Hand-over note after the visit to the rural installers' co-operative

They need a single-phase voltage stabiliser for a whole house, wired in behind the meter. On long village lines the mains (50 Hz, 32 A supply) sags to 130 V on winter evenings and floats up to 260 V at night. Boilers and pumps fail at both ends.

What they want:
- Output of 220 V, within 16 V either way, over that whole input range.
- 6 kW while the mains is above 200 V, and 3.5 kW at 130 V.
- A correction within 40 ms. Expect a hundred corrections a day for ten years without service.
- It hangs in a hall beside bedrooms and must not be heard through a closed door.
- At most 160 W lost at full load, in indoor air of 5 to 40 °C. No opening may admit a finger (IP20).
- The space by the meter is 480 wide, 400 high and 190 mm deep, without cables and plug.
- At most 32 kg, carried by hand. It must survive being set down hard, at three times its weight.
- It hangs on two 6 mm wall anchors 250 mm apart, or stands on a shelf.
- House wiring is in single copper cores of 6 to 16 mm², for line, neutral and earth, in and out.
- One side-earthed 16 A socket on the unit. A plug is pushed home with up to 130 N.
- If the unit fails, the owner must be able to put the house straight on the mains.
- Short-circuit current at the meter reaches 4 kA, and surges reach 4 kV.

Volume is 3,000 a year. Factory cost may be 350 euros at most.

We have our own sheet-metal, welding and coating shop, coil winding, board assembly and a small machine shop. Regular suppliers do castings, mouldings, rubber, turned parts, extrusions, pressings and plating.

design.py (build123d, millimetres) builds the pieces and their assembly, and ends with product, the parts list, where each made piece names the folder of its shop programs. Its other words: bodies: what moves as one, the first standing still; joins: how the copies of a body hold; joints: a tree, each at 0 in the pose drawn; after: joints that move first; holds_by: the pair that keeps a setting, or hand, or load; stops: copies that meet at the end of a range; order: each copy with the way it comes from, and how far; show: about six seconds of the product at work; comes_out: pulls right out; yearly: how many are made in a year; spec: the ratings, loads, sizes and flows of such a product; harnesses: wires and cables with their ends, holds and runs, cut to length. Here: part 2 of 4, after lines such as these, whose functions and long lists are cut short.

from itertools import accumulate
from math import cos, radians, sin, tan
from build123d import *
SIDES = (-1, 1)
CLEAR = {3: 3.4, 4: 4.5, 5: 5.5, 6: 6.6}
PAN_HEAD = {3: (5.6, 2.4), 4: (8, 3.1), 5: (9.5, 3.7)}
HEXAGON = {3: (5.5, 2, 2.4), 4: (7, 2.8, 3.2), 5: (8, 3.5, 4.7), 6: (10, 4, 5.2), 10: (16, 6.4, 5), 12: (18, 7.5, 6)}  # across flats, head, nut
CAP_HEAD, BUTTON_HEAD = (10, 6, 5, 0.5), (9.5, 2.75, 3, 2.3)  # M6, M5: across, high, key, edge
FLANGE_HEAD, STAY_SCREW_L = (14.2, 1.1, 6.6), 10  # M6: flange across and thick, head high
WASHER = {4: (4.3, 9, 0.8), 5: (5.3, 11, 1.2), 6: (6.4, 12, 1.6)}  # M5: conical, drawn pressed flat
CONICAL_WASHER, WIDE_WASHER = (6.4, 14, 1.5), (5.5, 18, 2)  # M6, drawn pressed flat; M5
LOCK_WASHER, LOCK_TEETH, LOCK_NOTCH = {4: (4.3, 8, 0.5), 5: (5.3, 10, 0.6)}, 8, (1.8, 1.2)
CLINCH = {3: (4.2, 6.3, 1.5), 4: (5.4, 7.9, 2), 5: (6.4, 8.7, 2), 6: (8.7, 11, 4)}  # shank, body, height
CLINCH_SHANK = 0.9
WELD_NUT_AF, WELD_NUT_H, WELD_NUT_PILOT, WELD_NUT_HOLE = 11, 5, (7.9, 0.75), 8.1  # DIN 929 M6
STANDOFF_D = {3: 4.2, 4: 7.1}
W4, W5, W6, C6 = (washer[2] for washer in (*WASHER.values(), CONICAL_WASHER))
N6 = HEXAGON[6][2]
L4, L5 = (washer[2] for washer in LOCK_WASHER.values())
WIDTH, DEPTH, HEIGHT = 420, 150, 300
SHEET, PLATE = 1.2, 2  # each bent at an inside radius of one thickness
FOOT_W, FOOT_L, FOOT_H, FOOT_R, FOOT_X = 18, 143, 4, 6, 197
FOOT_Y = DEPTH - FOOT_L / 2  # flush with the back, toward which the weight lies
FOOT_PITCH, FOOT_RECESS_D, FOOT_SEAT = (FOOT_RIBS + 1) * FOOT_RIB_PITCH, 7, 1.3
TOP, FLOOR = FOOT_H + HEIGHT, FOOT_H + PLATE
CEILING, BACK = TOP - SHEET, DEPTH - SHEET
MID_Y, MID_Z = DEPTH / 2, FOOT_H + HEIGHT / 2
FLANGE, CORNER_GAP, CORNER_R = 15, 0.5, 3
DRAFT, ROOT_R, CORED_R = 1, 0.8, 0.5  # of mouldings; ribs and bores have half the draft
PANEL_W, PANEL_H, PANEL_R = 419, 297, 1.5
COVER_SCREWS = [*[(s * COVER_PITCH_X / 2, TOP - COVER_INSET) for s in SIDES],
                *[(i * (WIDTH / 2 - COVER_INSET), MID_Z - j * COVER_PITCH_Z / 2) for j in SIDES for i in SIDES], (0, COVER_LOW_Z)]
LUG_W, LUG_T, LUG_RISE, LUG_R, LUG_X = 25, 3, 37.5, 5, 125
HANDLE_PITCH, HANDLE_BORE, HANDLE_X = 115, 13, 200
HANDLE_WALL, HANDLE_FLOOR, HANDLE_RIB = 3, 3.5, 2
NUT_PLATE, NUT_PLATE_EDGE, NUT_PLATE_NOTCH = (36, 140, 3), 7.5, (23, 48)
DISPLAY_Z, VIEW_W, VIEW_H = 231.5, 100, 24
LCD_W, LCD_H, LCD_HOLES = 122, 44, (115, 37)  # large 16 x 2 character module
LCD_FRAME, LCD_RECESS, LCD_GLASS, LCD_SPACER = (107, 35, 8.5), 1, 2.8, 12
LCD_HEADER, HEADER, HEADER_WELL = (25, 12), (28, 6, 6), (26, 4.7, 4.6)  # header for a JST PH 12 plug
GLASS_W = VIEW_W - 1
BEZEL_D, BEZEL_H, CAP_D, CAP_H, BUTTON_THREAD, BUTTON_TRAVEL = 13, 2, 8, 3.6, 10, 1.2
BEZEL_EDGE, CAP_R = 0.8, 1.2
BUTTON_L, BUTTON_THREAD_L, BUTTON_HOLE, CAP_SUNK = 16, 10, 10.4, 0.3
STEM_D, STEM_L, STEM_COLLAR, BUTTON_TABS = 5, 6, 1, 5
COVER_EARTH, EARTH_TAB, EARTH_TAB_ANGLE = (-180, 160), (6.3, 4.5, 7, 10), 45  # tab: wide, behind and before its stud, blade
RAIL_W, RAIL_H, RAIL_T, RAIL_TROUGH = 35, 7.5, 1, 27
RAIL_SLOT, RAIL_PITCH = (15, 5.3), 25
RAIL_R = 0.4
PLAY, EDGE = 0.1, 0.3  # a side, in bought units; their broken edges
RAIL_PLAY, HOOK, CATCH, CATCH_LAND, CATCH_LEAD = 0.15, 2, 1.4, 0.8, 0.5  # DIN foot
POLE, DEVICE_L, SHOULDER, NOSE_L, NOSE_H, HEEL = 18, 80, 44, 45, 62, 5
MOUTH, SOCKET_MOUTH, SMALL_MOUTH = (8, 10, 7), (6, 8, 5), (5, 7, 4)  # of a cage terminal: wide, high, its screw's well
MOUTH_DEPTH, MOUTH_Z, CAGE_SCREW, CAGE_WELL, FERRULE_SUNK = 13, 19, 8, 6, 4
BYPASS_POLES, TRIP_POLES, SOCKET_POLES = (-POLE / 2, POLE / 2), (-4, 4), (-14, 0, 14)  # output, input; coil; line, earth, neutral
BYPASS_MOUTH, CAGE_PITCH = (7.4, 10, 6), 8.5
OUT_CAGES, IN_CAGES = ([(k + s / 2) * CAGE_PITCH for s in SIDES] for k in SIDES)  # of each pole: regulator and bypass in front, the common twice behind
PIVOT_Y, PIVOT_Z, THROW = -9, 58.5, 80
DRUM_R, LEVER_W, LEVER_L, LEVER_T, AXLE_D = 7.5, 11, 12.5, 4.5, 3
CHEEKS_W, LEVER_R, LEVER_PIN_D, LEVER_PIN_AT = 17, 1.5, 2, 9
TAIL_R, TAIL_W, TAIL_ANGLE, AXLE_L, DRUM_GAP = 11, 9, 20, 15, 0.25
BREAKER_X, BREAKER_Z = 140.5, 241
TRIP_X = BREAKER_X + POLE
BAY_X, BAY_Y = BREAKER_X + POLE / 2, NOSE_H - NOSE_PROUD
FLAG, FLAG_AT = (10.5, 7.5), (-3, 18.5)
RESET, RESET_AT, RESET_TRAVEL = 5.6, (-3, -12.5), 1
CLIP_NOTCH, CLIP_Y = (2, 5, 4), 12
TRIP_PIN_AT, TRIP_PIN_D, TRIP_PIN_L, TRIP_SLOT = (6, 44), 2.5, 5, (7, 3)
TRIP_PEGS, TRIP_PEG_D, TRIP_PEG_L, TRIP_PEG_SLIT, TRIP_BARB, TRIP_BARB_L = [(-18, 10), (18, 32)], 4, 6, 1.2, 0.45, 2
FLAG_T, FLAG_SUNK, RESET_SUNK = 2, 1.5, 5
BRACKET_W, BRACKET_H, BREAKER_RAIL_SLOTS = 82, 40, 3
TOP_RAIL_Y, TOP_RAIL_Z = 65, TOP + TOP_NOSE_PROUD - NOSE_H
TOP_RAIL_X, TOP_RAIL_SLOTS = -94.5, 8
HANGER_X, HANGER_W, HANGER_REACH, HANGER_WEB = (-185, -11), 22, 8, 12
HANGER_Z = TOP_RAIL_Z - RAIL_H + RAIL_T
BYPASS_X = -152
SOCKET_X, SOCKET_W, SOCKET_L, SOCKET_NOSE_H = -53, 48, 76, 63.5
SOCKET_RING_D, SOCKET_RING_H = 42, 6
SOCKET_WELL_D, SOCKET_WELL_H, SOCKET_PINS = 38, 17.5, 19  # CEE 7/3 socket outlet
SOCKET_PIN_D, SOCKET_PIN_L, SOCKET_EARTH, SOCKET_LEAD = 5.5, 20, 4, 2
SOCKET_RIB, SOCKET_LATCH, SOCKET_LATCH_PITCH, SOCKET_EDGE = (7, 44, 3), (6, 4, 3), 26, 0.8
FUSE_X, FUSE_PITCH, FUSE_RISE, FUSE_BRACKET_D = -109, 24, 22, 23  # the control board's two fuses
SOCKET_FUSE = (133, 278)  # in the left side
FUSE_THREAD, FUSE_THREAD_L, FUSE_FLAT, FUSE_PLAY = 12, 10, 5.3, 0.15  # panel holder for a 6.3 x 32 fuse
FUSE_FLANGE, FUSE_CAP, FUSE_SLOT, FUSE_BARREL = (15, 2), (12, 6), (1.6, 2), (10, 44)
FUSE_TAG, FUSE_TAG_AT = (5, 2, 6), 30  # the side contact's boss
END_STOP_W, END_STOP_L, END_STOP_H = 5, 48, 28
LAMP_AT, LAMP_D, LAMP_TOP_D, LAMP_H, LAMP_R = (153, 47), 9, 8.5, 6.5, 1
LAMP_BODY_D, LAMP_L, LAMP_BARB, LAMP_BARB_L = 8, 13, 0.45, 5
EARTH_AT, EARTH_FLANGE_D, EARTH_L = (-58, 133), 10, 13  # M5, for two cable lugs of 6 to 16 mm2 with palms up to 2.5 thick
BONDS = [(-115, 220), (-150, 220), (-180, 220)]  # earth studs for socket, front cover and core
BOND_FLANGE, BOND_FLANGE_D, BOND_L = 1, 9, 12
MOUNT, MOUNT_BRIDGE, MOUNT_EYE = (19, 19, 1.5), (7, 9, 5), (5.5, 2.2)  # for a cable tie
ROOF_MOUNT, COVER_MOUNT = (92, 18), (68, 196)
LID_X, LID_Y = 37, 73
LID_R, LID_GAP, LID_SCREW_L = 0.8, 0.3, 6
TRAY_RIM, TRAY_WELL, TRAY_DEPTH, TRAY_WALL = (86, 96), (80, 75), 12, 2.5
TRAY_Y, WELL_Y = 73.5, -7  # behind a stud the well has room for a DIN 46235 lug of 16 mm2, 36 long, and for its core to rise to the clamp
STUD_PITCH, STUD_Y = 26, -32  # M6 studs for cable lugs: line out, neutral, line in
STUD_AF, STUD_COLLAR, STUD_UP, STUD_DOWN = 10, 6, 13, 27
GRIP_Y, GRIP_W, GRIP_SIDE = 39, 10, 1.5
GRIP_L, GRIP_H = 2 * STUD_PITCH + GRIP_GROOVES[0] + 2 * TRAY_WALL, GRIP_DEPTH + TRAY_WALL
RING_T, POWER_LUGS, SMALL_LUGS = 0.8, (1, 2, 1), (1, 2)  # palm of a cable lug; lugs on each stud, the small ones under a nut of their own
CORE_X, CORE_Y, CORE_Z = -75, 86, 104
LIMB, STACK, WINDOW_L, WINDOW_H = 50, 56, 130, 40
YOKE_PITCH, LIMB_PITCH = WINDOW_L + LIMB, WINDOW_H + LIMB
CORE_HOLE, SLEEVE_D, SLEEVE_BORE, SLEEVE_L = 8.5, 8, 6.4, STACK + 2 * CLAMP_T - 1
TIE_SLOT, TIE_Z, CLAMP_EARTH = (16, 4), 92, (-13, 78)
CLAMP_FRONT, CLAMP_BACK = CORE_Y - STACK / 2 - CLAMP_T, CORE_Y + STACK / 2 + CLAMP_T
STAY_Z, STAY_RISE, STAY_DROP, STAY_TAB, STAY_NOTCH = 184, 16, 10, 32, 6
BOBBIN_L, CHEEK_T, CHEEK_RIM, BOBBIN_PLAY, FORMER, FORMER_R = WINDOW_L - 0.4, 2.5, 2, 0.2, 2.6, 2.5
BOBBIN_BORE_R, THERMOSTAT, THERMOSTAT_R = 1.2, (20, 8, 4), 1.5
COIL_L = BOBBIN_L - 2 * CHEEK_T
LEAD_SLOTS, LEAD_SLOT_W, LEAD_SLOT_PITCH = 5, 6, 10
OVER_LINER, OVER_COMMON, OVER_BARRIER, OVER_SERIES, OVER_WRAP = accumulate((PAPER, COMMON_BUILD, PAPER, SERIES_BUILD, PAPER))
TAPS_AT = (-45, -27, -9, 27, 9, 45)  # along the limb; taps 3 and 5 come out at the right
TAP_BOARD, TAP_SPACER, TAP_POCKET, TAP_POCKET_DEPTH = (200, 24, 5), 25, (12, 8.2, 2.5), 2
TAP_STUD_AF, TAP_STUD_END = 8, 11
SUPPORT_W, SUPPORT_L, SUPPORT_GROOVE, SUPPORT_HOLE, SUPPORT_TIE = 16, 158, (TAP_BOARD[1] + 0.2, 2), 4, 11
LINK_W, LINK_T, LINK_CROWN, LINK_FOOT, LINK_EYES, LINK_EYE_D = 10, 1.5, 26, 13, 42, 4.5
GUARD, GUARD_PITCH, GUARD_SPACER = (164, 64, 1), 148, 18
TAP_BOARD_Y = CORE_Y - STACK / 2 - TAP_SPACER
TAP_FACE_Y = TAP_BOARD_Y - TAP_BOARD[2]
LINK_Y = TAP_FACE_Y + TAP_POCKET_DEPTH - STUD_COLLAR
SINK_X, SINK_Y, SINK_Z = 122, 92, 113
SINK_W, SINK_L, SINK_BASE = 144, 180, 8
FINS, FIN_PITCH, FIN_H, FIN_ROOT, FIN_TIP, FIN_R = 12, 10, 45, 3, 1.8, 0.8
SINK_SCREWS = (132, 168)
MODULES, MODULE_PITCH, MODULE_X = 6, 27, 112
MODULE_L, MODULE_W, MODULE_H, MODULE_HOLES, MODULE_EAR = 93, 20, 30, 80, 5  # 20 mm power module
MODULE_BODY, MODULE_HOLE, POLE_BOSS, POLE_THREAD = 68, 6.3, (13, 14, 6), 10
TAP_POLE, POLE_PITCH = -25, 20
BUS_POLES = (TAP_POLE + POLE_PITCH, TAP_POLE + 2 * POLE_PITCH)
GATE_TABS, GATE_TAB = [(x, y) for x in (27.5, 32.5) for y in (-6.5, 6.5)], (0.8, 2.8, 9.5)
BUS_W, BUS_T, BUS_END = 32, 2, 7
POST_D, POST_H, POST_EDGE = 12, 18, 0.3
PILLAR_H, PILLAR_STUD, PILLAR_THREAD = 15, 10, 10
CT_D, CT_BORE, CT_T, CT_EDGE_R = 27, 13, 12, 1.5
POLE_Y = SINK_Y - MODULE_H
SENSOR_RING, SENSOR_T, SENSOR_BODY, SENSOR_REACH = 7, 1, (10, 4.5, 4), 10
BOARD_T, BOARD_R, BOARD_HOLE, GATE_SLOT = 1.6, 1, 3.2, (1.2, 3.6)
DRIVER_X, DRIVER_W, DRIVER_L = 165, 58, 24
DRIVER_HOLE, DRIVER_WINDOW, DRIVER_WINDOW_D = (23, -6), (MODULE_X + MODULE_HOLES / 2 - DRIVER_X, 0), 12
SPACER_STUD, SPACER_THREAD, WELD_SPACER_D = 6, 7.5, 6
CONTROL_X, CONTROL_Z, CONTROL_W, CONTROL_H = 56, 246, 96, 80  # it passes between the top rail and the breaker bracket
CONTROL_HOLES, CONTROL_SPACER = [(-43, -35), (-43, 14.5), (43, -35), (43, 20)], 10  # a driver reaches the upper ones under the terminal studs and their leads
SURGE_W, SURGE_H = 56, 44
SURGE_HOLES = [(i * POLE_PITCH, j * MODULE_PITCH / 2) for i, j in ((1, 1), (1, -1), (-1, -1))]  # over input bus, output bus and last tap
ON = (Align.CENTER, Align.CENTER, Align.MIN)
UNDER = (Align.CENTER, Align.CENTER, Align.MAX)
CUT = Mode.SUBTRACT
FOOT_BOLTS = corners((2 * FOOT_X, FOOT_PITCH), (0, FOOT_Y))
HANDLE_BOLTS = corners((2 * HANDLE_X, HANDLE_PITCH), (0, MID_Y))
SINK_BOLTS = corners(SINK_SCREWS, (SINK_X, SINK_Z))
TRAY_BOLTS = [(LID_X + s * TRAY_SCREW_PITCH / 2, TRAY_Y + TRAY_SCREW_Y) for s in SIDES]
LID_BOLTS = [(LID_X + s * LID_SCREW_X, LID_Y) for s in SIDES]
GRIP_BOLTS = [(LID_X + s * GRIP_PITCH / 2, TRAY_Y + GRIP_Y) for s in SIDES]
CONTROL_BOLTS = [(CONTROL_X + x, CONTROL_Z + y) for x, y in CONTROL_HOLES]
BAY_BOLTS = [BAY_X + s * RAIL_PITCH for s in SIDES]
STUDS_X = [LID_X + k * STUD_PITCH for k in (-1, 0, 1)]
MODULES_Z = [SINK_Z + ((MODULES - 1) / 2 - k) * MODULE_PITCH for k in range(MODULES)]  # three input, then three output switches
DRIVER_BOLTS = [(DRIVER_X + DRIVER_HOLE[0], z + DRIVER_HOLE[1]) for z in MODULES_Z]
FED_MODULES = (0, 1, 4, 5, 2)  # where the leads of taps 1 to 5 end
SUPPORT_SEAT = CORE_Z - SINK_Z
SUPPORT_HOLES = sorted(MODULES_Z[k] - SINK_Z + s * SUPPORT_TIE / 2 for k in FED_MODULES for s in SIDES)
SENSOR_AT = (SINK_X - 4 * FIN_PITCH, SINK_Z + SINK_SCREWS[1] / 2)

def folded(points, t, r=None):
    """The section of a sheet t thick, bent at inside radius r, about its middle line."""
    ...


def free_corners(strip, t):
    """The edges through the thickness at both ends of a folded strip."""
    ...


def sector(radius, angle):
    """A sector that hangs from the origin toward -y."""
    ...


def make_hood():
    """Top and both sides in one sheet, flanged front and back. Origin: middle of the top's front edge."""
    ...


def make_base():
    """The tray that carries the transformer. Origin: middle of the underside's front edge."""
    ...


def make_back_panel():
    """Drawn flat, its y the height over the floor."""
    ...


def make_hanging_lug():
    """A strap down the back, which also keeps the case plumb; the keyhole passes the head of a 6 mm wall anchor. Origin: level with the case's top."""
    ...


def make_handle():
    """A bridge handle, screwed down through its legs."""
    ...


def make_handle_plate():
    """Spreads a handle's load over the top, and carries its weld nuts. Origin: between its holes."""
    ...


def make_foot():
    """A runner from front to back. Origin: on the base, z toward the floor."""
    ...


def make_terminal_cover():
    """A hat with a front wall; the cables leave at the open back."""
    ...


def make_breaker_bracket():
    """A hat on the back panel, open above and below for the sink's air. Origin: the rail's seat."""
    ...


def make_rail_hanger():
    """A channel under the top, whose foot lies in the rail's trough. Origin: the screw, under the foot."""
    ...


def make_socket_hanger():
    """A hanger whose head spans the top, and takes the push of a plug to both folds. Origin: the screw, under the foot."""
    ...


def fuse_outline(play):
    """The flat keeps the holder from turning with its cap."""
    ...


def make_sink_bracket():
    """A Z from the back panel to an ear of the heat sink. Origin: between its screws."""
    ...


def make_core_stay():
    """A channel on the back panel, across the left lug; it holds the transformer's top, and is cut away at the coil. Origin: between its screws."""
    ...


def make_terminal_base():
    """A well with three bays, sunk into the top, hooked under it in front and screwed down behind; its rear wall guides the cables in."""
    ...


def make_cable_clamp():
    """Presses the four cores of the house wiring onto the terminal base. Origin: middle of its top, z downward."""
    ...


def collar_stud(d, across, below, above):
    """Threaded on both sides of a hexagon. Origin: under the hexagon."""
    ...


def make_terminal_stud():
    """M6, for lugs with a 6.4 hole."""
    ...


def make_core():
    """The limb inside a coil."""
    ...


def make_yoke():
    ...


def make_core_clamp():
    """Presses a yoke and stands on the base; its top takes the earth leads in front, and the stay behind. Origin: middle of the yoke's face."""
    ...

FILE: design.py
def make_bolt_sleeve():
    with BuildPart() as sleeve:
        Cylinder(SLEEVE_D / 2, SLEEVE_L)
        Hole(SLEEVE_BORE / 2)
    return sleeve.part


def round_limb(build):
    """The outline of a coil that has this build on its bobbin."""
    with BuildSketch() as outline:
        RectangleRounded(LIMB + 2 * (FORMER + build), STACK + 2 * (FORMER + build), FORMER_R + build)
    return outline.sketch


def make_bobbin_half():
    """A cheek, slotted in front for the tails, with half of the tube. Origin: the cheek's inner face."""
    with BuildPart() as half:
        extrude(round_limb(OVER_WRAP + CHEEK_RIM), amount=-CHEEK_T, taper=DRAFT)
        extrude(round_limb(0), amount=COIL_L / 2, taper=DRAFT / 2)
        fillet(half.faces().filter_by(Plane.XY).sort_by(Axis.Z)[1].inner_wires().edges(), ROOT_R)
        with BuildSketch(Plane.XY.offset(-CHEEK_T)):
            mouth = 2 * BOBBIN_PLAY + BOBBIN_L * tan(radians(DRAFT / 2))
            RectangleRounded(LIMB + mouth, STACK + mouth, BOBBIN_BORE_R)
        extrude(amount=BOBBIN_L / 2, taper=DRAFT / 2, mode=CUT)
        with BuildSketch():
            with Locations((0, -STACK / 2 - FORMER - ROOT_R)), GridLocations(LEAD_SLOT_PITCH, 0, LEAD_SLOTS, 1):
                RectangleRounded(LEAD_SLOT_W, 2 * OVER_WRAP, BOBBIN_BORE_R, align=(Align.CENTER, Align.MAX))
        extrude(amount=-CHEEK_T, mode=CUT)
    return half.part


def coil_layer(inner, outer, length):
    with BuildPart() as layer:
        extrude(round_limb(outer), amount=length)
        extrude(round_limb(inner), amount=length, mode=CUT)
    return layer.part


def make_coil_liner():
    """Aramid paper, wound over the joint of the bobbin's halves."""
    return coil_layer(0, OVER_LINER, COIL_L - 2 * ROOT_R)


def other_hand(winding):
    """The upper coil is wound the other way round, so that the flux of both runs one way round the core."""
    with BuildPart() as mirrored:
        mirror(winding, about=Plane.YZ)
    return mirrored.part


def make_common_winding():
    """From the neutral to tap 1, right-handed from the left cheek."""
    return coil_layer(OVER_LINER, OVER_COMMON, COIL_L)


def make_reverse_common_winding():
    return other_hand(make_common_winding())


def make_coil_barrier():
    """Aramid paper between the windings."""
    return coil_layer(OVER_COMMON, OVER_BARRIER, COIL_L)


def make_series_winding():
    """From tap 1 to tap 5 in one length of strip, right-handed from the left cheek; it is looped out at taps 2, 3 and 4."""
    return coil_layer(OVER_BARRIER, OVER_SERIES, COIL_L)


def make_reverse_series_winding():
    return other_hand(make_series_winding())


def make_coil_wrap():
    """Aramid paper over the last layer."""
    return coil_layer(OVER_SERIES, OVER_WRAP, COIL_L)


def make_tap_board():
    with BuildPart() as board:
        with BuildSketch():
            RectangleRounded(*TAP_BOARD[:2], CORNER_R)
            for pitch in (YOKE_PITCH, GUARD_PITCH):
                with GridLocations(pitch, 0, 2, 1):
                    Circle(CLEAR[4] / 2, mode=CUT)
            with Locations(*[(x, 0) for x in TAPS_AT]):
                Circle(CLEAR[5] / 2, mode=CUT)
        extrude(amount=TAP_BOARD[2])
        with BuildSketch(Plane.XY.offset(TAP_BOARD[2])):  # pockets keep the studs from turning
            with Locations(*[(x, 0) for x in TAPS_AT]):
                RectangleRounded(*TAP_POCKET)
        extrude(amount=-TAP_POCKET_DEPTH, mode=CUT)
    return board.part


def make_tap_guard():
    """Stands between the bare taps and the front cover's slots."""
    with BuildPart() as guard:
        with BuildSketch():
            RectangleRounded(*GUARD[:2], CORNER_R)
            with GridLocations(GUARD_PITCH, 0, 2, 1):
                Circle(CLEAR[4] / 2, mode=CUT)
        extrude(amount=GUARD[2])
    return guard.part


def make_tap_stud():
    """M5. It is locked in the tap board from behind, so that no contact is clamped through the laminate."""
    return collar_stud(5, TAP_STUD_AF, TAP_STUD_END, TAP_STUD_END)


def make_lead_support():
    """Straddles the tap board's end; each tap's lead is tied to it, level with its module. Origin: middle of its back."""
    with BuildPart() as support:
        with BuildSketch():
            RectangleRounded(SUPPORT_L, SUPPORT_W, CORNER_R)
            with Locations((SUPPORT_SEAT, 0)):
                Circle(CLEAR[4] / 2, mode=CUT)
            with Locations(*[(x, 0) for x in SUPPORT_HOLES]):
                Circle(SUPPORT_HOLE / 2, mode=CUT)
        extrude(amount=TAP_BOARD[2])
        with Locations((SUPPORT_SEAT, 0)):
            Box(SUPPORT_GROOVE[0], SUPPORT_W, SUPPORT_GROOVE[1], align=ON, mode=CUT)
    return support.part


def make_tap_link():
    """Joins the like taps of both coils, whose tails are soldered into its eyes. It straddles the tap board, so that it can't turn."""
    side, tip, foot = LINK_CROWN / 2, LINK_CROWN / 2 + LINK_FOOT, LINK_Y - TAP_BOARD_Y - LINK_T
    with BuildPart() as link:
        hat = folded([(-tip, foot), (-side, foot), (-side, LINK_T / 2), (side, LINK_T / 2), (side, foot), (tip, foot)], LINK_T)
        extrude(Plane.YZ * hat, amount=LINK_W / 2, both=True)
        fillet(free_corners(link, LINK_T), LINK_T)
        Hole(CLEAR[5] / 2)
        with GridLocations(0, LINK_EYES, 1, 2):
            Hole(LINK_EYE_D / 2)
    return link.part


# ======== Switch stack

SINK_TAPS = [  # thread, x, y
    *[(5, MODULE_X - SINK_X + s * MODULE_HOLES / 2, z - SINK_Z) for z in MODULES_Z for s in SIDES],
    *[(3, x - SINK_X, z - SINK_Z) for x, z in DRIVER_BOLTS],
    (3, SENSOR_AT[0] - SINK_X, SENSOR_AT[1] - SINK_Z),
]


def sink_profile():
    with BuildSketch() as profile:
        Rectangle(SINK_W, SINK_BASE, align=(Align.CENTER, Align.MAX))
        with Locations((0, -SINK_BASE)), GridLocations(FIN_PITCH, 0, FINS, 1):
            Polygon((-FIN_ROOT / 2, 0), (-FIN_TIP / 2, -FIN_H), (FIN_TIP / 2, -FIN_H), (FIN_ROOT / 2, 0), align=None)
        fillet([v for v in profile.vertices() if v.Y < -FIN_R], FIN_R)
    return profile.sketch


def make_heat_sink():
    """An extrusion with upright fins, tapped M5 at 80 for six 20 mm modules. Origin: middle of their face."""
    with BuildPart() as sink:
        extrude(Plane.XZ * sink_profile(), amount=SINK_L / 2, both=True)
        with BuildSketch():
            for d, x, y in SINK_TAPS:
                with Locations((x, y)):
                    Circle(d / 2)
            with GridLocations(*SINK_SCREWS, 2, 2):
                Circle(CLEAR[4] / 2)
        extrude(amount=-SINK_BASE, mode=CUT)
    return sink.part


def make_thyristor_module():
    deck = MODULE_H - POLE_BOSS[2]
    with BuildPart() as module:
        with BuildSketch():
            RectangleRounded(MODULE_L, MODULE_W, CORNER_R)
            with GridLocations(MODULE_HOLES, 0, 2, 1):
                Circle(MODULE_HOLE / 2, mode=CUT)
        extrude(amount=MODULE_EAR)
        Box(MODULE_BODY, MODULE_W, deck, align=ON)
        with Locations(*[(x, 0, MODULE_H) for x in (TAP_POLE, *BUS_POLES)]):
            Box(*POLE_BOSS, align=UNDER)
            Cylinder(5 / 2, POLE_THREAD, align=UNDER, mode=CUT)
        with Locations(*[(x, y, deck) for x, y in GATE_TABS]):
            Box(*GATE_TAB, align=ON)
    return module.part


def make_bus_bar():
    """Joins anode and cathode of three modules, so that each is an AC switch."""
    with BuildPart() as bar:
        with BuildSketch():
            RectangleRounded(BUS_W, 2 * MODULE_PITCH + 2 * BUS_END, CORNER_R)
            with GridLocations(POLE_PITCH, MODULE_PITCH, 2, 3):
                Circle(CLEAR[5] / 2, mode=CUT)
        extrude(amount=BUS_T)
    return bar.part


def make_tap_bridge():
    """The last tap serves an input and an output switch."""
    with BuildPart() as bridge:
        with BuildSketch():
            RectangleRounded(BUS_W - POLE_PITCH, MODULE_PITCH + 2 * BUS_END, CORNER_R)
            with GridLocations(0, MODULE_PITCH, 1, 2):
                Circle(CLEAR[5] / 2, mode=CUT)
        extrude(amount=BUS_T)
    return bridge.part


def make_bus_post():
    """Leads the whole current of a bus through its current transformer, to a cable lug."""
    with BuildPart() as post:
        Cylinder(POST_D / 2, POST_H, align=ON)
        chamfer(post.edges().filter_by(GeomType.CIRCLE), POST_EDGE)
        Hole(CLEAR[5] / 2)
    return post.part


def make_driver_board():
    """Isolated gate supplies and snubber of one module. It is soldered onto the gate tabs and changed with the module, whose screw passes its window."""
    with BuildPart() as board:
        with BuildSketch():
            RectangleRounded(DRIVER_W, DRIVER_L, BOARD_R)
            with Locations(DRIVER_HOLE):
                Circle(BOARD_HOLE / 2, mode=CUT)
            with Locations(DRIVER_WINDOW):
                Circle(DRIVER_WINDOW_D / 2, mode=CUT)
            with Locations((MODULE_X - DRIVER_X, 0)), Locations(*GATE_TABS):
                SlotOverall(GATE_SLOT[1], GATE_SLOT[0], rotation=90, mode=CUT)
        extrude(amount=BOARD_T)
    return board.part


def make_control_board():
    with BuildPart() as board:
        with BuildSketch():
            RectangleRounded(CONTROL_W, CONTROL_H, BOARD_R)
            with Locations(*CONTROL_HOLES):
                Circle(BOARD_HOLE / 2, mode=CUT)
        extrude(amount=BOARD_T)
    return board.part


def make_surge_board():
    """Varistors from both buses and the last tap to the neutral; its pillars are its terminals."""
    with BuildPart() as board:
        with BuildSketch():
            RectangleRounded(SURGE_W, SURGE_H, BOARD_R)
            with Locations(*SURGE_HOLES):
                Circle(CLEAR[5] / 2, mode=CUT)
        extrude(amount=BOARD_T)
    return board.part


def make_thermistor():
    with BuildPart() as sensor:
        with BuildSketch():
            with Locations((-SENSOR_RING / 2, 0)):
                SlotOverall(2 * SENSOR_RING, SENSOR_RING)
            Circle(BOARD_HOLE / 2, mode=CUT)
        extrude(amount=SENSOR_T)
        with Locations((-SENSOR_REACH, 0, 0)):
            Box(*SENSOR_BODY, align=ON)
    return sensor.part


def make_thermostat():
    with BuildPart() as switch:
        Box(*THERMOSTAT, align=ON)
        fillet(switch.edges().filter_by(Axis.X).group_by(Axis.Z)[-1], THERMOSTAT_R)
    return switch.part


def make_current_transformer():
    """A potted ring round a bus post."""
    with BuildPart() as ring:
        Cylinder(CT_D / 2, CT_T, align=ON)
        fillet(ring.edges().sort_by(Axis.Z)[0], CT_EDGE_R)
        Hole(CT_BORE / 2)
    return ring.part


# ======== Modular devices: the origin lies on the rail's lips, z points out of the case

def din_rail(slots):
    web, back = (RAIL_TROUGH - RAIL_T) / 2, RAIL_T / 2 - RAIL_H
    with BuildPart() as rail:
        hat = folded([(-RAIL_W / 2, -RAIL_T / 2), (-web, -RAIL_T / 2), (-web, back), (web, back), (web, -RAIL_T / 2), (RAIL_W / 2, -RAIL_T / 2)], RAIL_T, RAIL_R)
        extrude(Plane.YZ * hat, amount=slots * RAIL_PITCH / 2, both=True)
        with BuildSketch():
            with GridLocations(RAIL_PITCH, 0, slots, 1):
                SlotOverall(*RAIL_SLOT)
        extrude(amount=-RAIL_H, mode=CUT)
    return rail.part


def make_top_rail():
    return din_rail(TOP_RAIL_SLOTS)


def make_breaker_rail():
    return din_rail(BREAKER_RAIL_SLOTS)


def din_device(width, poles, length=DEVICE_L, shoulder=SHOULDER, nose=NOSE_H, mouth=MOUTH):
    """A housing with a DIN foot, and a cage terminal at both ends of each pole."""
    edge, lip, (wide, high, well) = RAIL_W / 2 + RAIL_PLAY, -RAIL_T - RAIL_PLAY, mouth
    with BuildPart() as device:
        with BuildSketch(Plane.YZ):
            with Locations((0, -HEEL)):
                Rectangle(length, shoulder + HEEL, align=(Align.CENTER, Align.MIN))
            Rectangle(NOSE_L, nose, align=(Align.CENTER, Align.MIN))
            Polygon((edge, 0), (-edge, 0), (-edge, lip), (CATCH - edge, lip), (CATCH - edge, lip - CATCH_LAND), (-edge - CATCH_LEAD, -HEEL),
                    (edge - HOOK, -HEEL), (edge - HOOK, lip), (edge, lip), align=None, mode=CUT)  # sprung catch and fixed hook
        extrude(amount=width / 2, both=True)
        for x in poles:
            with Locations((x, 0, MOUTH_Z)), GridLocations(0, length - MOUTH_DEPTH, 1, 2):
                Box(wide, MOUTH_DEPTH, high, mode=CUT)
            with Locations((x, 0, shoulder)), GridLocations(0, length - 2 * CAGE_SCREW, 1, 2):
                Cylinder(well / 2, CAGE_WELL, align=UNDER, mode=CUT)
    return device.part


def toggle_housing(poles, cages, mouth):
    """A modular switch: each lever's drum turns between two cheeks, and its tail between two stops."""
    with BuildPart() as housing:
        add(din_device(len(poles) * POLE - 2 * PLAY, cages, mouth=mouth))
        for x in poles:
            pivot = Plane.YZ.offset(x).shift_origin((x, PIVOT_Y, PIVOT_Z))
            with Locations(pivot):
                Cylinder(DRUM_R, CHEEKS_W)
                Cylinder(DRUM_R + DRUM_GAP, LEVER_W + 2 * DRUM_GAP, mode=CUT)
                Cylinder((AXLE_D + PLAY) / 2, AXLE_L + 2 * PLAY, mode=CUT)
            extrude(pivot * sector(TAIL_R + DRUM_GAP, THROW + TAIL_ANGLE), amount=LEVER_W / 2, both=True, mode=CUT)
    return housing.part


def toggle(poles):
    """Levers in mid throw, tied by a pin where there are two. Origin: on their axle."""
    with BuildPart() as lever:
        for x in poles:
            with BuildSketch(Plane.YZ.offset(x)):
                Circle(DRUM_R)
                RectangleRounded(LEVER_T, LEVER_L, LEVER_R, align=(Align.CENTER, Align.MIN))
            extrude(amount=LEVER_W / 2, both=True)
            extrude(Plane.YZ.offset(x) * sector(TAIL_R, TAIL_ANGLE), amount=TAIL_W / 2, both=True)
            with Locations(Plane.YZ.offset(x)):
                Cylinder(AXLE_D / 2, AXLE_L)
        if len(poles) > 1:
            with Locations((0, 0, LEVER_PIN_AT)):
                Cylinder(LEVER_PIN_D / 2, POLE, rotation=(0, 90, 0))
    return lever.part


def make_breaker():
    """Its right side takes the shunt trip's pegs, and the pin that lifts its latch."""
    side = Plane.YZ.offset(POLE / 2 + PLAY)
    with BuildPart() as breaker:
        add(toggle_housing((0,), (0,), MOUTH))
        with BuildSketch(side):
            with Locations(TRIP_PIN_AT):
                SlotOverall(*TRIP_SLOT)
        extrude(amount=-TRIP_PIN_L - EDGE, mode=CUT)
        with Locations(side), Locations(*[(*at, -TRIP_PEG_L) for at in TRIP_PEGS]):
            Cylinder(TRIP_PEG_D / 2 + PLAY / 2, TRIP_PEG_L, align=ON, mode=CUT)
            Cylinder(TRIP_PEG_D / 2 + TRIP_BARB + PLAY, TRIP_BARB_L + EDGE, align=UNDER, mode=CUT)
    return breaker.part


def make_breaker_lever():
    return toggle((0,))


def make_changeover():
    """Two poles, one before the regulator and one behind it."""
    return toggle_housing(BYPASS_POLES, OUT_CAGES + IN_CAGES, BYPASS_MOUTH)


def make_changeover_lever():
    return toggle(BYPASS_POLES)


def make_shunt_trip():
    """It snaps onto the breaker's side by two split pegs, and its pin trips the breaker."""
    guide, side = RESET + 2 * PLAY, Plane.YZ.offset(PLAY - POLE / 2)
    with BuildPart() as trip:
        add(din_device(POLE - 2 * PLAY, TRIP_POLES, mouth=SMALL_MOUTH))
        with Locations((*FLAG_AT, NOSE_H)):
            Box(*FLAG, FLAG_SUNK, align=UNDER, mode=CUT)
        with Locations((*RESET_AT, NOSE_H)):
            Box(guide, guide, RESET_SUNK, align=UNDER, mode=CUT)
        with Locations((*RESET_AT, NOSE_H - RESET_SUNK)):
            Box(guide + 2 * STEM_COLLAR, guide + 2 * STEM_COLLAR, STEM_COLLAR + RESET_TRAVEL, align=UNDER, mode=CUT)
        with Locations((POLE / 2, CLIP_Y, NOSE_H)):  # notch for the coupling clip
            Box(*CLIP_NOTCH, align=UNDER, mode=CUT)
        with Locations(side), Locations(TRIP_PIN_AT):
            Cylinder(TRIP_PIN_D / 2, TRIP_PIN_L, align=UNDER)
        with Locations(side), Locations(*TRIP_PEGS):
            Cylinder(TRIP_PEG_D / 2, TRIP_PEG_L, align=UNDER)
            with Locations((0, 0, -TRIP_PEG_L)):
                Cone(TRIP_PEG_D / 2 - TRIP_BARB, TRIP_PEG_D / 2 + TRIP_BARB, TRIP_BARB_L, align=UNDER)
            Box(TRIP_PEG_SLIT, 2 * TRIP_PEG_D, TRIP_PEG_L + TRIP_BARB_L, align=UNDER, mode=CUT)
    return trip.part


def make_trip_flag():
    with BuildPart() as flag:
        Box(*FLAG, FLAG_T, align=ON)
        chamfer(flag.edges().group_by(Axis.Z)[-1], EDGE)
    return flag.part


def make_trip_reset():
    with BuildPart() as button:
        Box(RESET + 2 * STEM_COLLAR, RESET + 2 * STEM_COLLAR, STEM_COLLAR, align=UNDER)
        Box(RESET, RESET, RESET_SUNK + RESET_TRAVEL, align=ON)
        chamfer(button.edges().group_by(Axis.Z)[-1], EDGE)
    return button.part


def make_socket():
    """CEE 7/3 outlet with side earth contacts."""
    rim = SOCKET_NOSE_H + SOCKET_RING_H
    with BuildPart() as socket:
        add(din_device(SOCKET_W, SOCKET_POLES, SOCKET_L, nose=SOCKET_NOSE_H, mouth=SOCKET_MOUTH))
        with Locations((0, 0, SOCKET_NOSE_H)):
            Cylinder(SOCKET_RING_D / 2, SOCKET_RING_H, align=ON)
        fillet(socket.edges().group_by(Axis.Z)[-1], SOCKET_EDGE)
        with Locations((0, 0, SOCKET_NOSE_H)):
            Box(*SOCKET_RIB, align=ON)  # backs of the earth contacts
            with Locations((0, 0, -SOCKET_EDGE)), GridLocations(SOCKET_LATCH_PITCH, NOSE_L, 2, 2):  # latch windows of the face
                Box(*SOCKET_LATCH, align=UNDER, mode=CUT)
        with BuildSketch(Plane.XY.offset(rim)):
            Circle(SOCKET_WELL_D / 2)
            with GridLocations(0, SOCKET_WELL_D, 1, 2):
                Rectangle(SOCKET_EARTH, SOCKET_EARTH, mode=CUT)
        extrude(amount=-SOCKET_WELL_H, mode=CUT)
        with Locations((0, 0, rim)):
            Cylinder(SOCKET_WELL_D / 2, SOCKET_LEAD, align=UNDER, mode=CUT)
        with Locations((0, 0, rim - SOCKET_WELL_H)), GridLocations(SOCKET_PINS, 0, 2, 1):
            Cylinder(SOCKET_PIN_D / 2, SOCKET_PIN_L, align=UNDER, mode=CUT)
    return socket.part


def make_end_stop():
    """Keeps devices from sliding along their rail."""
    return din_device(END_STOP_W, (), END_STOP_L, END_STOP_H / 2, END_STOP_H)


# ======== Display, buttons, lamp, fuse

def make_display():
    """Origin: middle of its board's front face."""
    with BuildPart() as display:
        with BuildSketch():
            Rectangle(LCD_W, LCD_H)
            with GridLocations(*LCD_HOLES, 2, 2):
                Circle(CLEAR[3] / 2, mode=CUT)
        extrude(amount=-BOARD_T)
        Box(*LCD_FRAME, align=ON)
        with Locations((0, 0, LCD_FRAME[2])):
            Box(GLASS_W, VIEW_H, LCD_RECESS + LCD_GLASS, align=UNDER, mode=CUT)
        with Locations((*LCD_HEADER, -BOARD_T - HEADER[2])):
            Box(*HEADER, align=ON)
            Box(*HEADER_WELL, align=ON, mode=CUT)
    return display.part


def make_display_glass():
    with BuildPart() as glass:
        Box(GLASS_W, VIEW_H, LCD_GLASS, align=UNDER)
    return glass.part


def make_button_body():  # without the two tabs that its receptacles cover
    """Origin: on the cover's face."""
    with BuildPart() as body:
        Cylinder(BEZEL_D / 2, BEZEL_H, align=ON)
        chamfer(body.edges().sort_by(Axis.Z)[-1], BEZEL_EDGE)
        Cylinder(BUTTON_THREAD / 2, BUTTON_L, align=UNDER)
        with Locations((0, 0, BEZEL_H)):
            Cylinder(CAP_D / 2 + PLAY, BUTTON_TRAVEL + CAP_SUNK, align=UNDER, mode=CUT)
            Cylinder((STEM_D + PLAY) / 2, BEZEL_H + STEM_L, align=UNDER, mode=CUT)
        with Locations((0, 0, -STEM_L)):
            Cylinder(STEM_D / 2 + STEM_COLLAR + PLAY, STEM_COLLAR + BUTTON_TRAVEL, align=UNDER, mode=CUT)
    return body.part


def make_button_cap():
    with BuildPart() as cap:
        with Locations((0, 0, CAP_H)):
            Cylinder(CAP_D / 2, CAP_H - BEZEL_H + CAP_SUNK, align=UNDER)
            fillet(cap.edges().sort_by(Axis.Z)[-1], CAP_R)
            Cylinder(STEM_D / 2, CAP_H + STEM_L, align=UNDER)
        with Locations((0, 0, -STEM_L)):
            Cylinder(STEM_D / 2 + STEM_COLLAR, STEM_COLLAR, align=UNDER)
    return cap.part


def make_lamp():
    """Snaps into the top by a barb under the sheet."""
    body = LAMP_BODY_D / 2 - PLAY
    with BuildPart() as lamp:
        with BuildSketch(Plane.XZ) as half:
            Polygon((0, -LAMP_L), (body, -LAMP_L), (body, -LAMP_BARB_L), (body + LAMP_BARB, -SHEET), (body, -SHEET), (body, 0),
                    (LAMP_D / 2, 0), (LAMP_TOP_D / 2, LAMP_H), (0, LAMP_H), align=None)
            fillet(half.vertices().group_by(Axis.Y)[-1].sort_by(Axis.X)[-1], LAMP_R)
        revolve(axis=Axis.Z)
    return lamp.part


def make_fuse_holder():
    """Its cap is turned with a coin. Origin: on the panel's face."""
    with BuildPart() as holder:
        for across, high in (FUSE_FLANGE, FUSE_CAP):
            Cylinder(across / 2, high, align=ON)
        chamfer(holder.edges().sort_by(Axis.Z)[-1], BEZEL_EDGE)
        with Locations((0, 0, FUSE_CAP[1])):
            Box(FUSE_CAP[0], *FUSE_SLOT, align=UNDER, mode=CUT)
        extrude(fuse_outline(0), amount=-FUSE_THREAD_L)
        Cylinder(FUSE_BARREL[0] / 2, FUSE_BARREL[1], align=UNDER)
        with Locations((0, FUSE_FLAT - FUSE_TAG[1] / 2, -FUSE_TAG_AT)):  # without the two tabs that its receptacles cover
            Box(*FUSE_TAG, align=ON)
    return holder.part


# ======== Standard parts

def pan_screw(d, length):
    across, high = PAN_HEAD[d]
    with BuildPart() as screw:
        Cylinder(across / 2, high, align=ON)
        fillet(screw.edges().sort_by(Axis.Z)[-1], 0.55 * high)
        Cylinder(d / 2, length, align=UNDER)
        for plane in (Plane.XZ, Plane.YZ):
            with BuildSketch(plane):
                Polygon((-0.55 * d, high), (-0.15 * d, 0.4 * high), (0.15 * d, 0.4 * high), (0.55 * d, high), align=None)
            extrude(amount=d / 8, both=True, mode=CUT)
    return screw.part


def socket_screw(d, length, across, high, key, edge):
    with BuildPart() as screw:
        Cylinder(across / 2, high, align=ON)
        fillet(screw.edges().sort_by(Axis.Z)[-1], edge)
        Cylinder(d / 2, length, align=UNDER)
        with BuildSketch(Plane.XY.offset(high)):
            RegularPolygon(key / 2, 6, major_radius=False)
        extrude(amount=-0.55 * high, mode=CUT)
    return screw.part


def hex_bolt(d, length):
    with BuildPart() as bolt:
        with BuildSketch():
            RegularPolygon(HEXAGON[d][0] / 2, 6, major_radius=False)
        extrude(amount=HEXAGON[d][1])
        Cylinder(d / 2, length, align=UNDER)
    return bolt.part


def make_stay_screw():
    """Its flange spans the clamp's slot."""
    across, thick, high = FLANGE_HEAD
    with BuildPart() as bolt:
        with BuildSketch():
            RegularPolygon(HEXAGON[6][0] / 2, 6, major_radius=False)
        extrude(amount=high)
        Cylinder(across / 2, thick, align=ON)
        Cylinder(6 / 2, STAY_SCREW_L, align=UNDER)
    return bolt.part


def hex_nut(d, high=None):
    with BuildPart() as nut:
        with BuildSketch():
            RegularPolygon(HEXAGON[d][0] / 2, 6, major_radius=False)
            Circle(d / 2, mode=CUT)
        extrude(amount=high or HEXAGON[d][2])
    return nut.part


def plain_ring(bore, outside, high):
    with BuildPart() as ring:
        Cylinder(outside / 2, high, align=ON)
        Hole(bore / 2)
    return ring.part


def clinch_nut(d):
    shank, across, high = CLINCH[d]
    with BuildPart() as nut:
        Cylinder(across / 2, high, align=ON)
        Cylinder(shank / 2, CLINCH_SHANK, align=UNDER)
        Hole(d / 2)
    return nut.part


def lock_washer(d):
    bore, outside, high = LOCK_WASHER[d]
    with BuildPart() as washer:
        with BuildSketch():
            Circle(outside / 2)
            Circle(bore / 2, mode=CUT)
            with PolarLocations(outside / 2, LOCK_TEETH):
                Rectangle(*LOCK_NOTCH, mode=CUT)
        extrude(amount=high)
    return washer.part


def make_terminal_cover_screw():
    """Its captive toothed washer bites through the paint, and earths the cover."""
    with BuildPart() as screw:
        add(lock_washer(4))
        with Locations((0, 0, L4)):
            add(pan_screw(4, LID_SCREW_L))
    return screw.part

def make_weld_nut():
    with BuildPart() as nut:
        with BuildSketch():
            RegularPolygon(WELD_NUT_AF / 2, 6, major_radius=False, rotation=30)
        extrude(amount=WELD_NUT_H)
        Cylinder(WELD_NUT_PILOT[0] / 2, WELD_NUT_PILOT[1], align=UNDER)
        Hole(6 / 2)
    return nut.part


def make_weld_spacer():
    with BuildPart() as spacer:
        Cylinder(WELD_SPACER_D / 2, LCD_SPACER, align=ON)
        with Locations((0, 0, LCD_SPACER)):
            Cylinder(3 / 2, SPACER_THREAD, align=UNDER, mode=CUT)
    return spacer.part


def weld_stud(d, across, length):
    """Its flange, masked for coating, is the contact face."""
    with BuildPart() as stud:
        Cylinder(across / 2, BOND_FLANGE, align=ON)
        Cylinder(d / 2, length, align=ON)
    return stud.part


def make_earth_stud():
    return weld_stud(5, EARTH_FLANGE_D, EARTH_L)


def make_bonding_stud():
    return weld_stud(4, BOND_FLANGE_D, BOND_L)


def make_earth_tab():
    """The front cover's earth lead is pushed onto it. Origin: under its eye."""
    wide, behind, before, blade = EARTH_TAB
    tip = Vector(-before, RING_T / 2) + Vector(-blade, 0).rotate(Axis.Z, -EARTH_TAB_ANGLE)
    with BuildPart() as tab:
        extrude(Plane.YZ * folded([(0, RING_T / 2), (-before, RING_T / 2), tip], RING_T), amount=wide / 2, both=True)
        Cylinder(behind, RING_T, align=ON)
        Hole(WASHER[4][0] / 2)
    return tab.part


def make_tie_mount():
    """The leads run along y, over its bridge."""
    with BuildPart() as mount:
        with BuildSketch():
            RectangleRounded(*MOUNT[:2], PANEL_R)
        extrude(amount=MOUNT[2])
        Box(*MOUNT_BRIDGE, align=ON)
        with Locations((0, 0, MOUNT[2])):
            Box(MOUNT_BRIDGE[0], *MOUNT_EYE, align=ON, mode=CUT)
    return mount.part


def hex_spacer(d, high, male, female):
    with BuildPart() as spacer:
        with BuildSketch():
            RegularPolygon(HEXAGON[d][0] / 2, 6, major_radius=False)
        extrude(amount=high)
        Cylinder(d / 2, male, align=UNDER)
        with Locations((0, 0, high)):
            Cylinder(d / 2, female, align=UNDER, mode=CUT)
    return spacer.part


def make_driver_spacer():
    return hex_spacer(3, MODULE_H, SPACER_STUD, SPACER_THREAD)


def make_surge_pillar():
    """It takes the place of a pole's screw, so that no bus is clamped through the surge board."""
    return hex_spacer(5, PILLAR_H, PILLAR_STUD, PILLAR_THREAD)


# ======== Places: the piece's z points up, down, to the front, to the back or along x

def up(x, y, z, turn=0):
    return Location((x, y, z), (0, 0, turn))


def down(x, y, z):
    return Location((x, y, z), (180, 0, 0))


def front(x, y, z, turn=0):
    return Location((x, y, z), (90, 0, turn))


def back(x, y, z):
    return Location((x, y, z), (-90, 0, 0))


def along(x, y, z, way):
    return Location((x, y, z), (0, 90 * way, 0))


LEVER_SET = Location((0, PIVOT_Y, PIVOT_Z), (THROW / 2, 0, 0))
LIMBS_Z = [CORE_Z + s * LIMB_PITCH / 2 for s in SIDES]
YOKES_X = [CORE_X + s * YOKE_PITCH / 2 for s in SIDES]
COIL_TOP = LIMBS_Z[1] + LIMB / 2 + FORMER + OVER_WRAP
COIL_SEATS = [along(CORE_X - COIL_L / 2, CORE_Y, z, 1) for z in LIMBS_Z]
THERMOSTAT_AT = (CORE_X, CORE_Y + 15, COIL_TOP)  # over the middle of every section
CORE_EARTH = (YOKES_X[0] + CLAMP_EARTH[0], CLAMP_FRONT, CORE_Z + CLAMP_EARTH[1])
GUARD_X, GUARD_Y = [CORE_X + s * GUARD_PITCH / 2 for s in SIDES], TAP_FACE_Y - GUARD_SPACER
STUDS_Y, STUD_SEAT = TRAY_Y + STUD_Y, TOP - TRAY_DEPTH
POWER_LUG_Z = STUD_SEAT - TRAY_WALL - C6 - N6
SMALL_LUG_Z = [POWER_LUG_Z - n * RING_T - C6 - N6 for n in POWER_LUGS]
TAP_LUG_Y = LINK_Y - LINK_T
BUS_Y = POLE_Y - BUS_T
TAP_POLE_X, (BUS_LEFT, BUS_RIGHT) = MODULE_X + TAP_POLE, (MODULE_X + x for x in BUS_POLES)
POSTS = [(BUS_LEFT, z) for z in MODULES_Z[1::3]]  # the regulator's input and output
PILLARS = [(BUS_LEFT + x, SINK_Z + z) for x, z in SURGE_HOLES]
LUGGED = [(TAP_POLE_X, MODULES_Z[k]) for k in sorted(FED_MODULES)]


def pole_face(x, z):
    """The y of the metal that a lug or washer lies on, at a module's terminal."""
    return POLE_Y if x == TAP_POLE_X and z not in MODULES_Z[2:4] else BUS_Y - POST_H * ((x, z) in POSTS)


POLE_SEATS = [(x, pole_face(x, z), z) for z in MODULES_Z for x in (TAP_POLE_X, BUS_LEFT, BUS_RIGHT) if (x, z) not in POSTS + LUGGED]
LUG_SEATS, POST_SEATS = ([(x, pole_face(x, z) - RING_T, z) for x, z in poles] for poles in (LUGGED, POSTS))
SCREW_SEATS = [(x, y - W5, z) for x, y, z in POLE_SEATS if (x, z) not in PILLARS]
SURGE_Y = BUS_Y - W5 - PILLAR_H
STUD_SEATS = [*[(x, STUD_SEAT - TRAY_WALL) for x in STUDS_X], *[(x, POWER_LUG_Z - n * RING_T) for x, n in zip(STUDS_X, POWER_LUGS)],
              *[(x, z - n * RING_T) for x, z, n in zip(STUDS_X, SMALL_LUG_Z, SMALL_LUGS)]]
BOND_SEATS = [*[front(x, BACK, z) for x, z in BONDS], back(COVER_EARTH[0], SHEET, COVER_EARTH[1])]
BREAKER_SEAT, TRIP_SEAT = (front(x, BAY_Y, BREAKER_Z) for x in (BREAKER_X, TRIP_X))
BYPASS_SEAT, SOCKET_SEAT = (up(x, TOP_RAIL_Y, TOP_RAIL_Z) for x in (BYPASS_X, SOCKET_X))
FUSE_Y, FUSE_Z = TOP_RAIL_Y - FUSE_BRACKET_D / 2, HANGER_Z + FUSE_RISE
FUSE_SEATS = [up(-WIDTH / 2, *SOCKET_FUSE, -90) * front(0, 0, 0), *[front(FUSE_X + s * FUSE_PITCH / 2, FUSE_Y, FUSE_Z) for s in SIDES]]  # socket, supply, sensing
TAB_SEAT = BOND_SEATS[-1] * up(0, 0, BOND_FLANGE, 180)
MOUNT_SEATS = [down(*ROOF_MOUNT, CEILING) * up(0, 0, 0, 90), back(COVER_MOUNT[0], SHEET, COVER_MOUNT[1])]
CONTROL_SEAT = front(CONTROL_X, DEPTH - CONTROL_SPACER, CONTROL_Z)
DISPLAY_SEAT = front(0, SHEET + LCD_SPACER, DISPLAY_Z)

if __name__ == "__main__":
    m3x6, m3x8, m3x12 = (pan_screw(3, length) for length in (6, 8, 12))
    m4x6, m4x8, m4x12, m4x14 = (pan_screw(4, length) for length in (6, 8, 12, 14))
    m5x10, m5x14, m5x30 = (pan_screw(5, length) for length in (10, 14, 30))
    stay_screw, handle_screw, mounting_screw = make_stay_screw(), socket_screw(6, 16, *CAP_HEAD), socket_screw(5, 10, *BUTTON_HEAD)
    core_bolt, hanger_bolt, tap_stud, weld_nut = hex_bolt(6, 75), hex_bolt(5, 10), make_tap_stud(), make_weld_nut()
    nut4, nut5, nut6, button_nut = (hex_nut(d) for d in (4, 5, 6, 10))
    washer4, washer5, washer6, conical6, wide5 = (plain_ring(*size) for size in (*WASHER.values(), CONICAL_WASHER, WIDE_WASHER))
    clinch3, clinch4, clinch5, clinch6 = (clinch_nut(d) for d in CLINCH)
    board_standoff, tap_standoff = plain_ring(3, STANDOFF_D[3], CONTROL_SPACER), plain_ring(4, STANDOFF_D[4], TAP_SPACER)
    lug, handle, foot, sink_bracket = make_hanging_lug(), make_handle(), make_foot(), make_sink_bracket()
    stud, clamp, sleeve, bobbin = make_terminal_stud(), make_core_clamp(), make_bolt_sleeve(), make_bobbin_half()
    core, yoke, liner, barrier, wrap = make_core(), make_yoke(), make_coil_liner(), make_coil_barrier(), make_coil_wrap()
    driver_board, current_transformer, fuse_holder = make_driver_board(), make_current_transformer(), make_fuse_holder()
    lock4, lock5, holder_nut, guard_spacer = lock_washer(4), lock_washer(5), hex_nut(FUSE_THREAD), hex_nut(4, GUARD_SPACER)
    module, bus_bar, bus_post, driver_spacer = make_thyristor_module(), make_bus_bar(), make_bus_post(), make_driver_spacer()
    weld_spacer, bonding_stud, button_body, button_cap = make_weld_spacer(), make_bonding_stud(), make_button_body(), make_button_cap()
    handle_plate, tap_link, end_stop, tie_mount, pillar = make_handle_plate(), make_tap_link(), make_end_stop(), make_tie_mount(), make_surge_pillar()
    assembly = Compound(children=[
        up(0, 0, FOOT_H) * make_base(),  # Base-1
        up(0, 0, TOP) * make_hood(),  # Hood-1
        front(0, DEPTH, 0) * make_back_panel(),  # Back panel-1
        *[front(s * LUG_X, DEPTH + LUG_T, TOP) * lug for s in SIDES],  # Hanging lug
        up(HANGER_X[0], TOP_RAIL_Y, HANGER_Z, 180) * make_rail_hanger(),  # Rail hanger-1
        up(HANGER_X[1], TOP_RAIL_Y, HANGER_Z) * make_socket_hanger(),  # Socket hanger-1
        *[front(SINK_X + s * SINK_SCREWS[0] / 2, SINK_Y + SINK_BASE, SINK_Z, 90 - 90 * s) * sink_bracket for s in SIDES],  # Sink bracket
        up(BAY_X, BAY_Y + RAIL_H, BREAKER_Z) * make_breaker_bracket(),  # Breaker bracket-1
        up(CORE_X, CLAMP_BACK, STAY_Z) * make_core_stay(),  # Core stay-1
        *[back(x, CLAMP_BACK + PLATE, STAY_Z) * clinch6 for x in YOKES_X],  # Stay nut
        *[back(x, 2 * SHEET, z) * clinch4 for x, z in COVER_SCREWS[:-1]],  # Hood nut
        *[down(x, y, CEILING) * clinch4 for x, y in LID_BOLTS + TRAY_BOLTS],  # Hood nut
        *[down(x, y, CEILING) * clinch3 for x, y in GRIP_BOLTS],  # Cable clamp nut
        *[up(s * HANDLE_X, MID_Y, CEILING - NUT_PLATE[2], 90 - 90 * s) * handle_plate for s in SIDES],  # Handle plate
        *[down(x, y, CEILING - NUT_PLATE[2]) * weld_nut for x, y in HANDLE_BOLTS],  # Weld nut
        *[up(x, y, FLOOR) * clinch3 for x, y in FOOT_BOLTS],  # Foot nut
        back(COVER_SCREWS[-1][0], SHEET + PLATE, COVER_SCREWS[-1][1]) * clinch4,  # Base nut-1
        *[up(x, TOP_RAIL_Y, HANGER_Z + PLATE) * clinch5 for x in HANGER_X],  # Hanger nut
        *[back(x, SINK_Y + SINK_BASE + SHEET, z) * clinch4 for x, z in SINK_BOLTS],  # Sink nut
        *[back(x, BAY_Y + RAIL_H + SHEET, BREAKER_Z) * clinch4 for x in BAY_BOLTS],  # Bracket nut
        *[front(x, DEPTH, z) * board_standoff for x, z in CONTROL_BOLTS],  # Board standoff
        *[place * bonding_stud for place in BOND_SEATS],  # Bonding stud
        TAB_SEAT * make_earth_tab(),  # Earth tab-1
        *[place * Pos(0, 0, BOND_FLANGE + RING_T) * lock4 for place in BOND_SEATS],  # Toothed lock washer
        *[place * Pos(0, 0, BOND_FLANGE + RING_T + L4) * nut4 for place in BOND_SEATS],  # Bonding nut
        up(*EARTH_AT, TOP) * make_earth_stud(),  # Earth stud-1
        up(*EARTH_AT, TOP + BOND_FLANGE) * washer5,  # Earth spring washer-1
        up(*EARTH_AT, TOP + BOND_FLANGE + W5) * nut5,  # Earth nut-1
        *[place * tie_mount for place in MOUNT_SEATS],  # Tie mount
        *[down(s * FOOT_X, FOOT_Y, FOOT_H) * foot for s in SIDES],  # Foot
        *[down(x, y, FOOT_H - FOOT_SEAT) * m3x6 for x, y in FOOT_BOLTS],  # Foot screw
        *[up(s * HANDLE_X, MID_Y, TOP) * handle for s in SIDES],  # Handle
        *[up(x, y, TOP + HANDLE_FLOOR) * washer6 for x, y in HANDLE_BOLTS],  # Handle washer
        *[up(x, y, TOP + HANDLE_FLOOR + W6) * handle_screw for x, y in HANDLE_BOLTS],  # Handle screw

        up(LID_X, TRAY_Y, TOP) * make_terminal_base(),  # Terminal base-1
        *[up(x, y, TOP + TRAY_WALL) * m4x8 for x, y in TRAY_BOLTS],  # Terminal base screw
        *[up(x, STUDS_Y, STUD_SEAT) * stud for x in STUDS_X],  # Terminal stud
        *[down(x, STUDS_Y, z) * conical6 for x, z in STUD_SEATS],  # Terminal washer
        *[down(x, STUDS_Y, z - C6) * nut6 for x, z in STUD_SEATS],  # Terminal nut
        *[up(x, STUDS_Y, STUD_SEAT + STUD_COLLAR) * conical6 for x in STUDS_X],  # Terminal washer
        *[up(x, STUDS_Y, STUD_SEAT + STUD_COLLAR + C6) * nut6 for x in STUDS_X],  # Terminal nut
        down(LID_X, TRAY_Y + GRIP_Y, TOP + TRAY_WALL + GRIP_H) * make_cable_clamp(),  # Cable clamp-1
        *[up(x, y, TOP + 2 * TRAY_WALL) * m3x12 for x, y in GRIP_BOLTS],  # Cable clamp screw
        up(LID_X, LID_Y, TOP) * make_terminal_cover(),  # Terminal cover-1
        *[up(x, y, TOP + SHEET) * make_terminal_cover_screw() for x, y in LID_BOLTS],  # Terminal cover screw

        *[front(CORE_X, CORE_Y, z, 90 + 90 * s) * core for s, z in zip(SIDES, LIMBS_Z)],  # Core
        *[front(x, CORE_Y, CORE_Z, 90 * s) * yoke for s, x in zip(SIDES, YOKES_X)],  # Yoke
        *[along(CORE_X + s * COIL_L / 2, CORE_Y, z, -s) * bobbin for z in LIMBS_Z for s in SIDES],  # Bobbin half
        *[along(CORE_X - COIL_L / 2 + ROOT_R, CORE_Y, z, 1) * liner for z in LIMBS_Z],  # Coil liner
        COIL_SEATS[0] * make_common_winding(),  # Common winding-1
        COIL_SEATS[1] * make_reverse_common_winding(),  # Reverse common winding-1
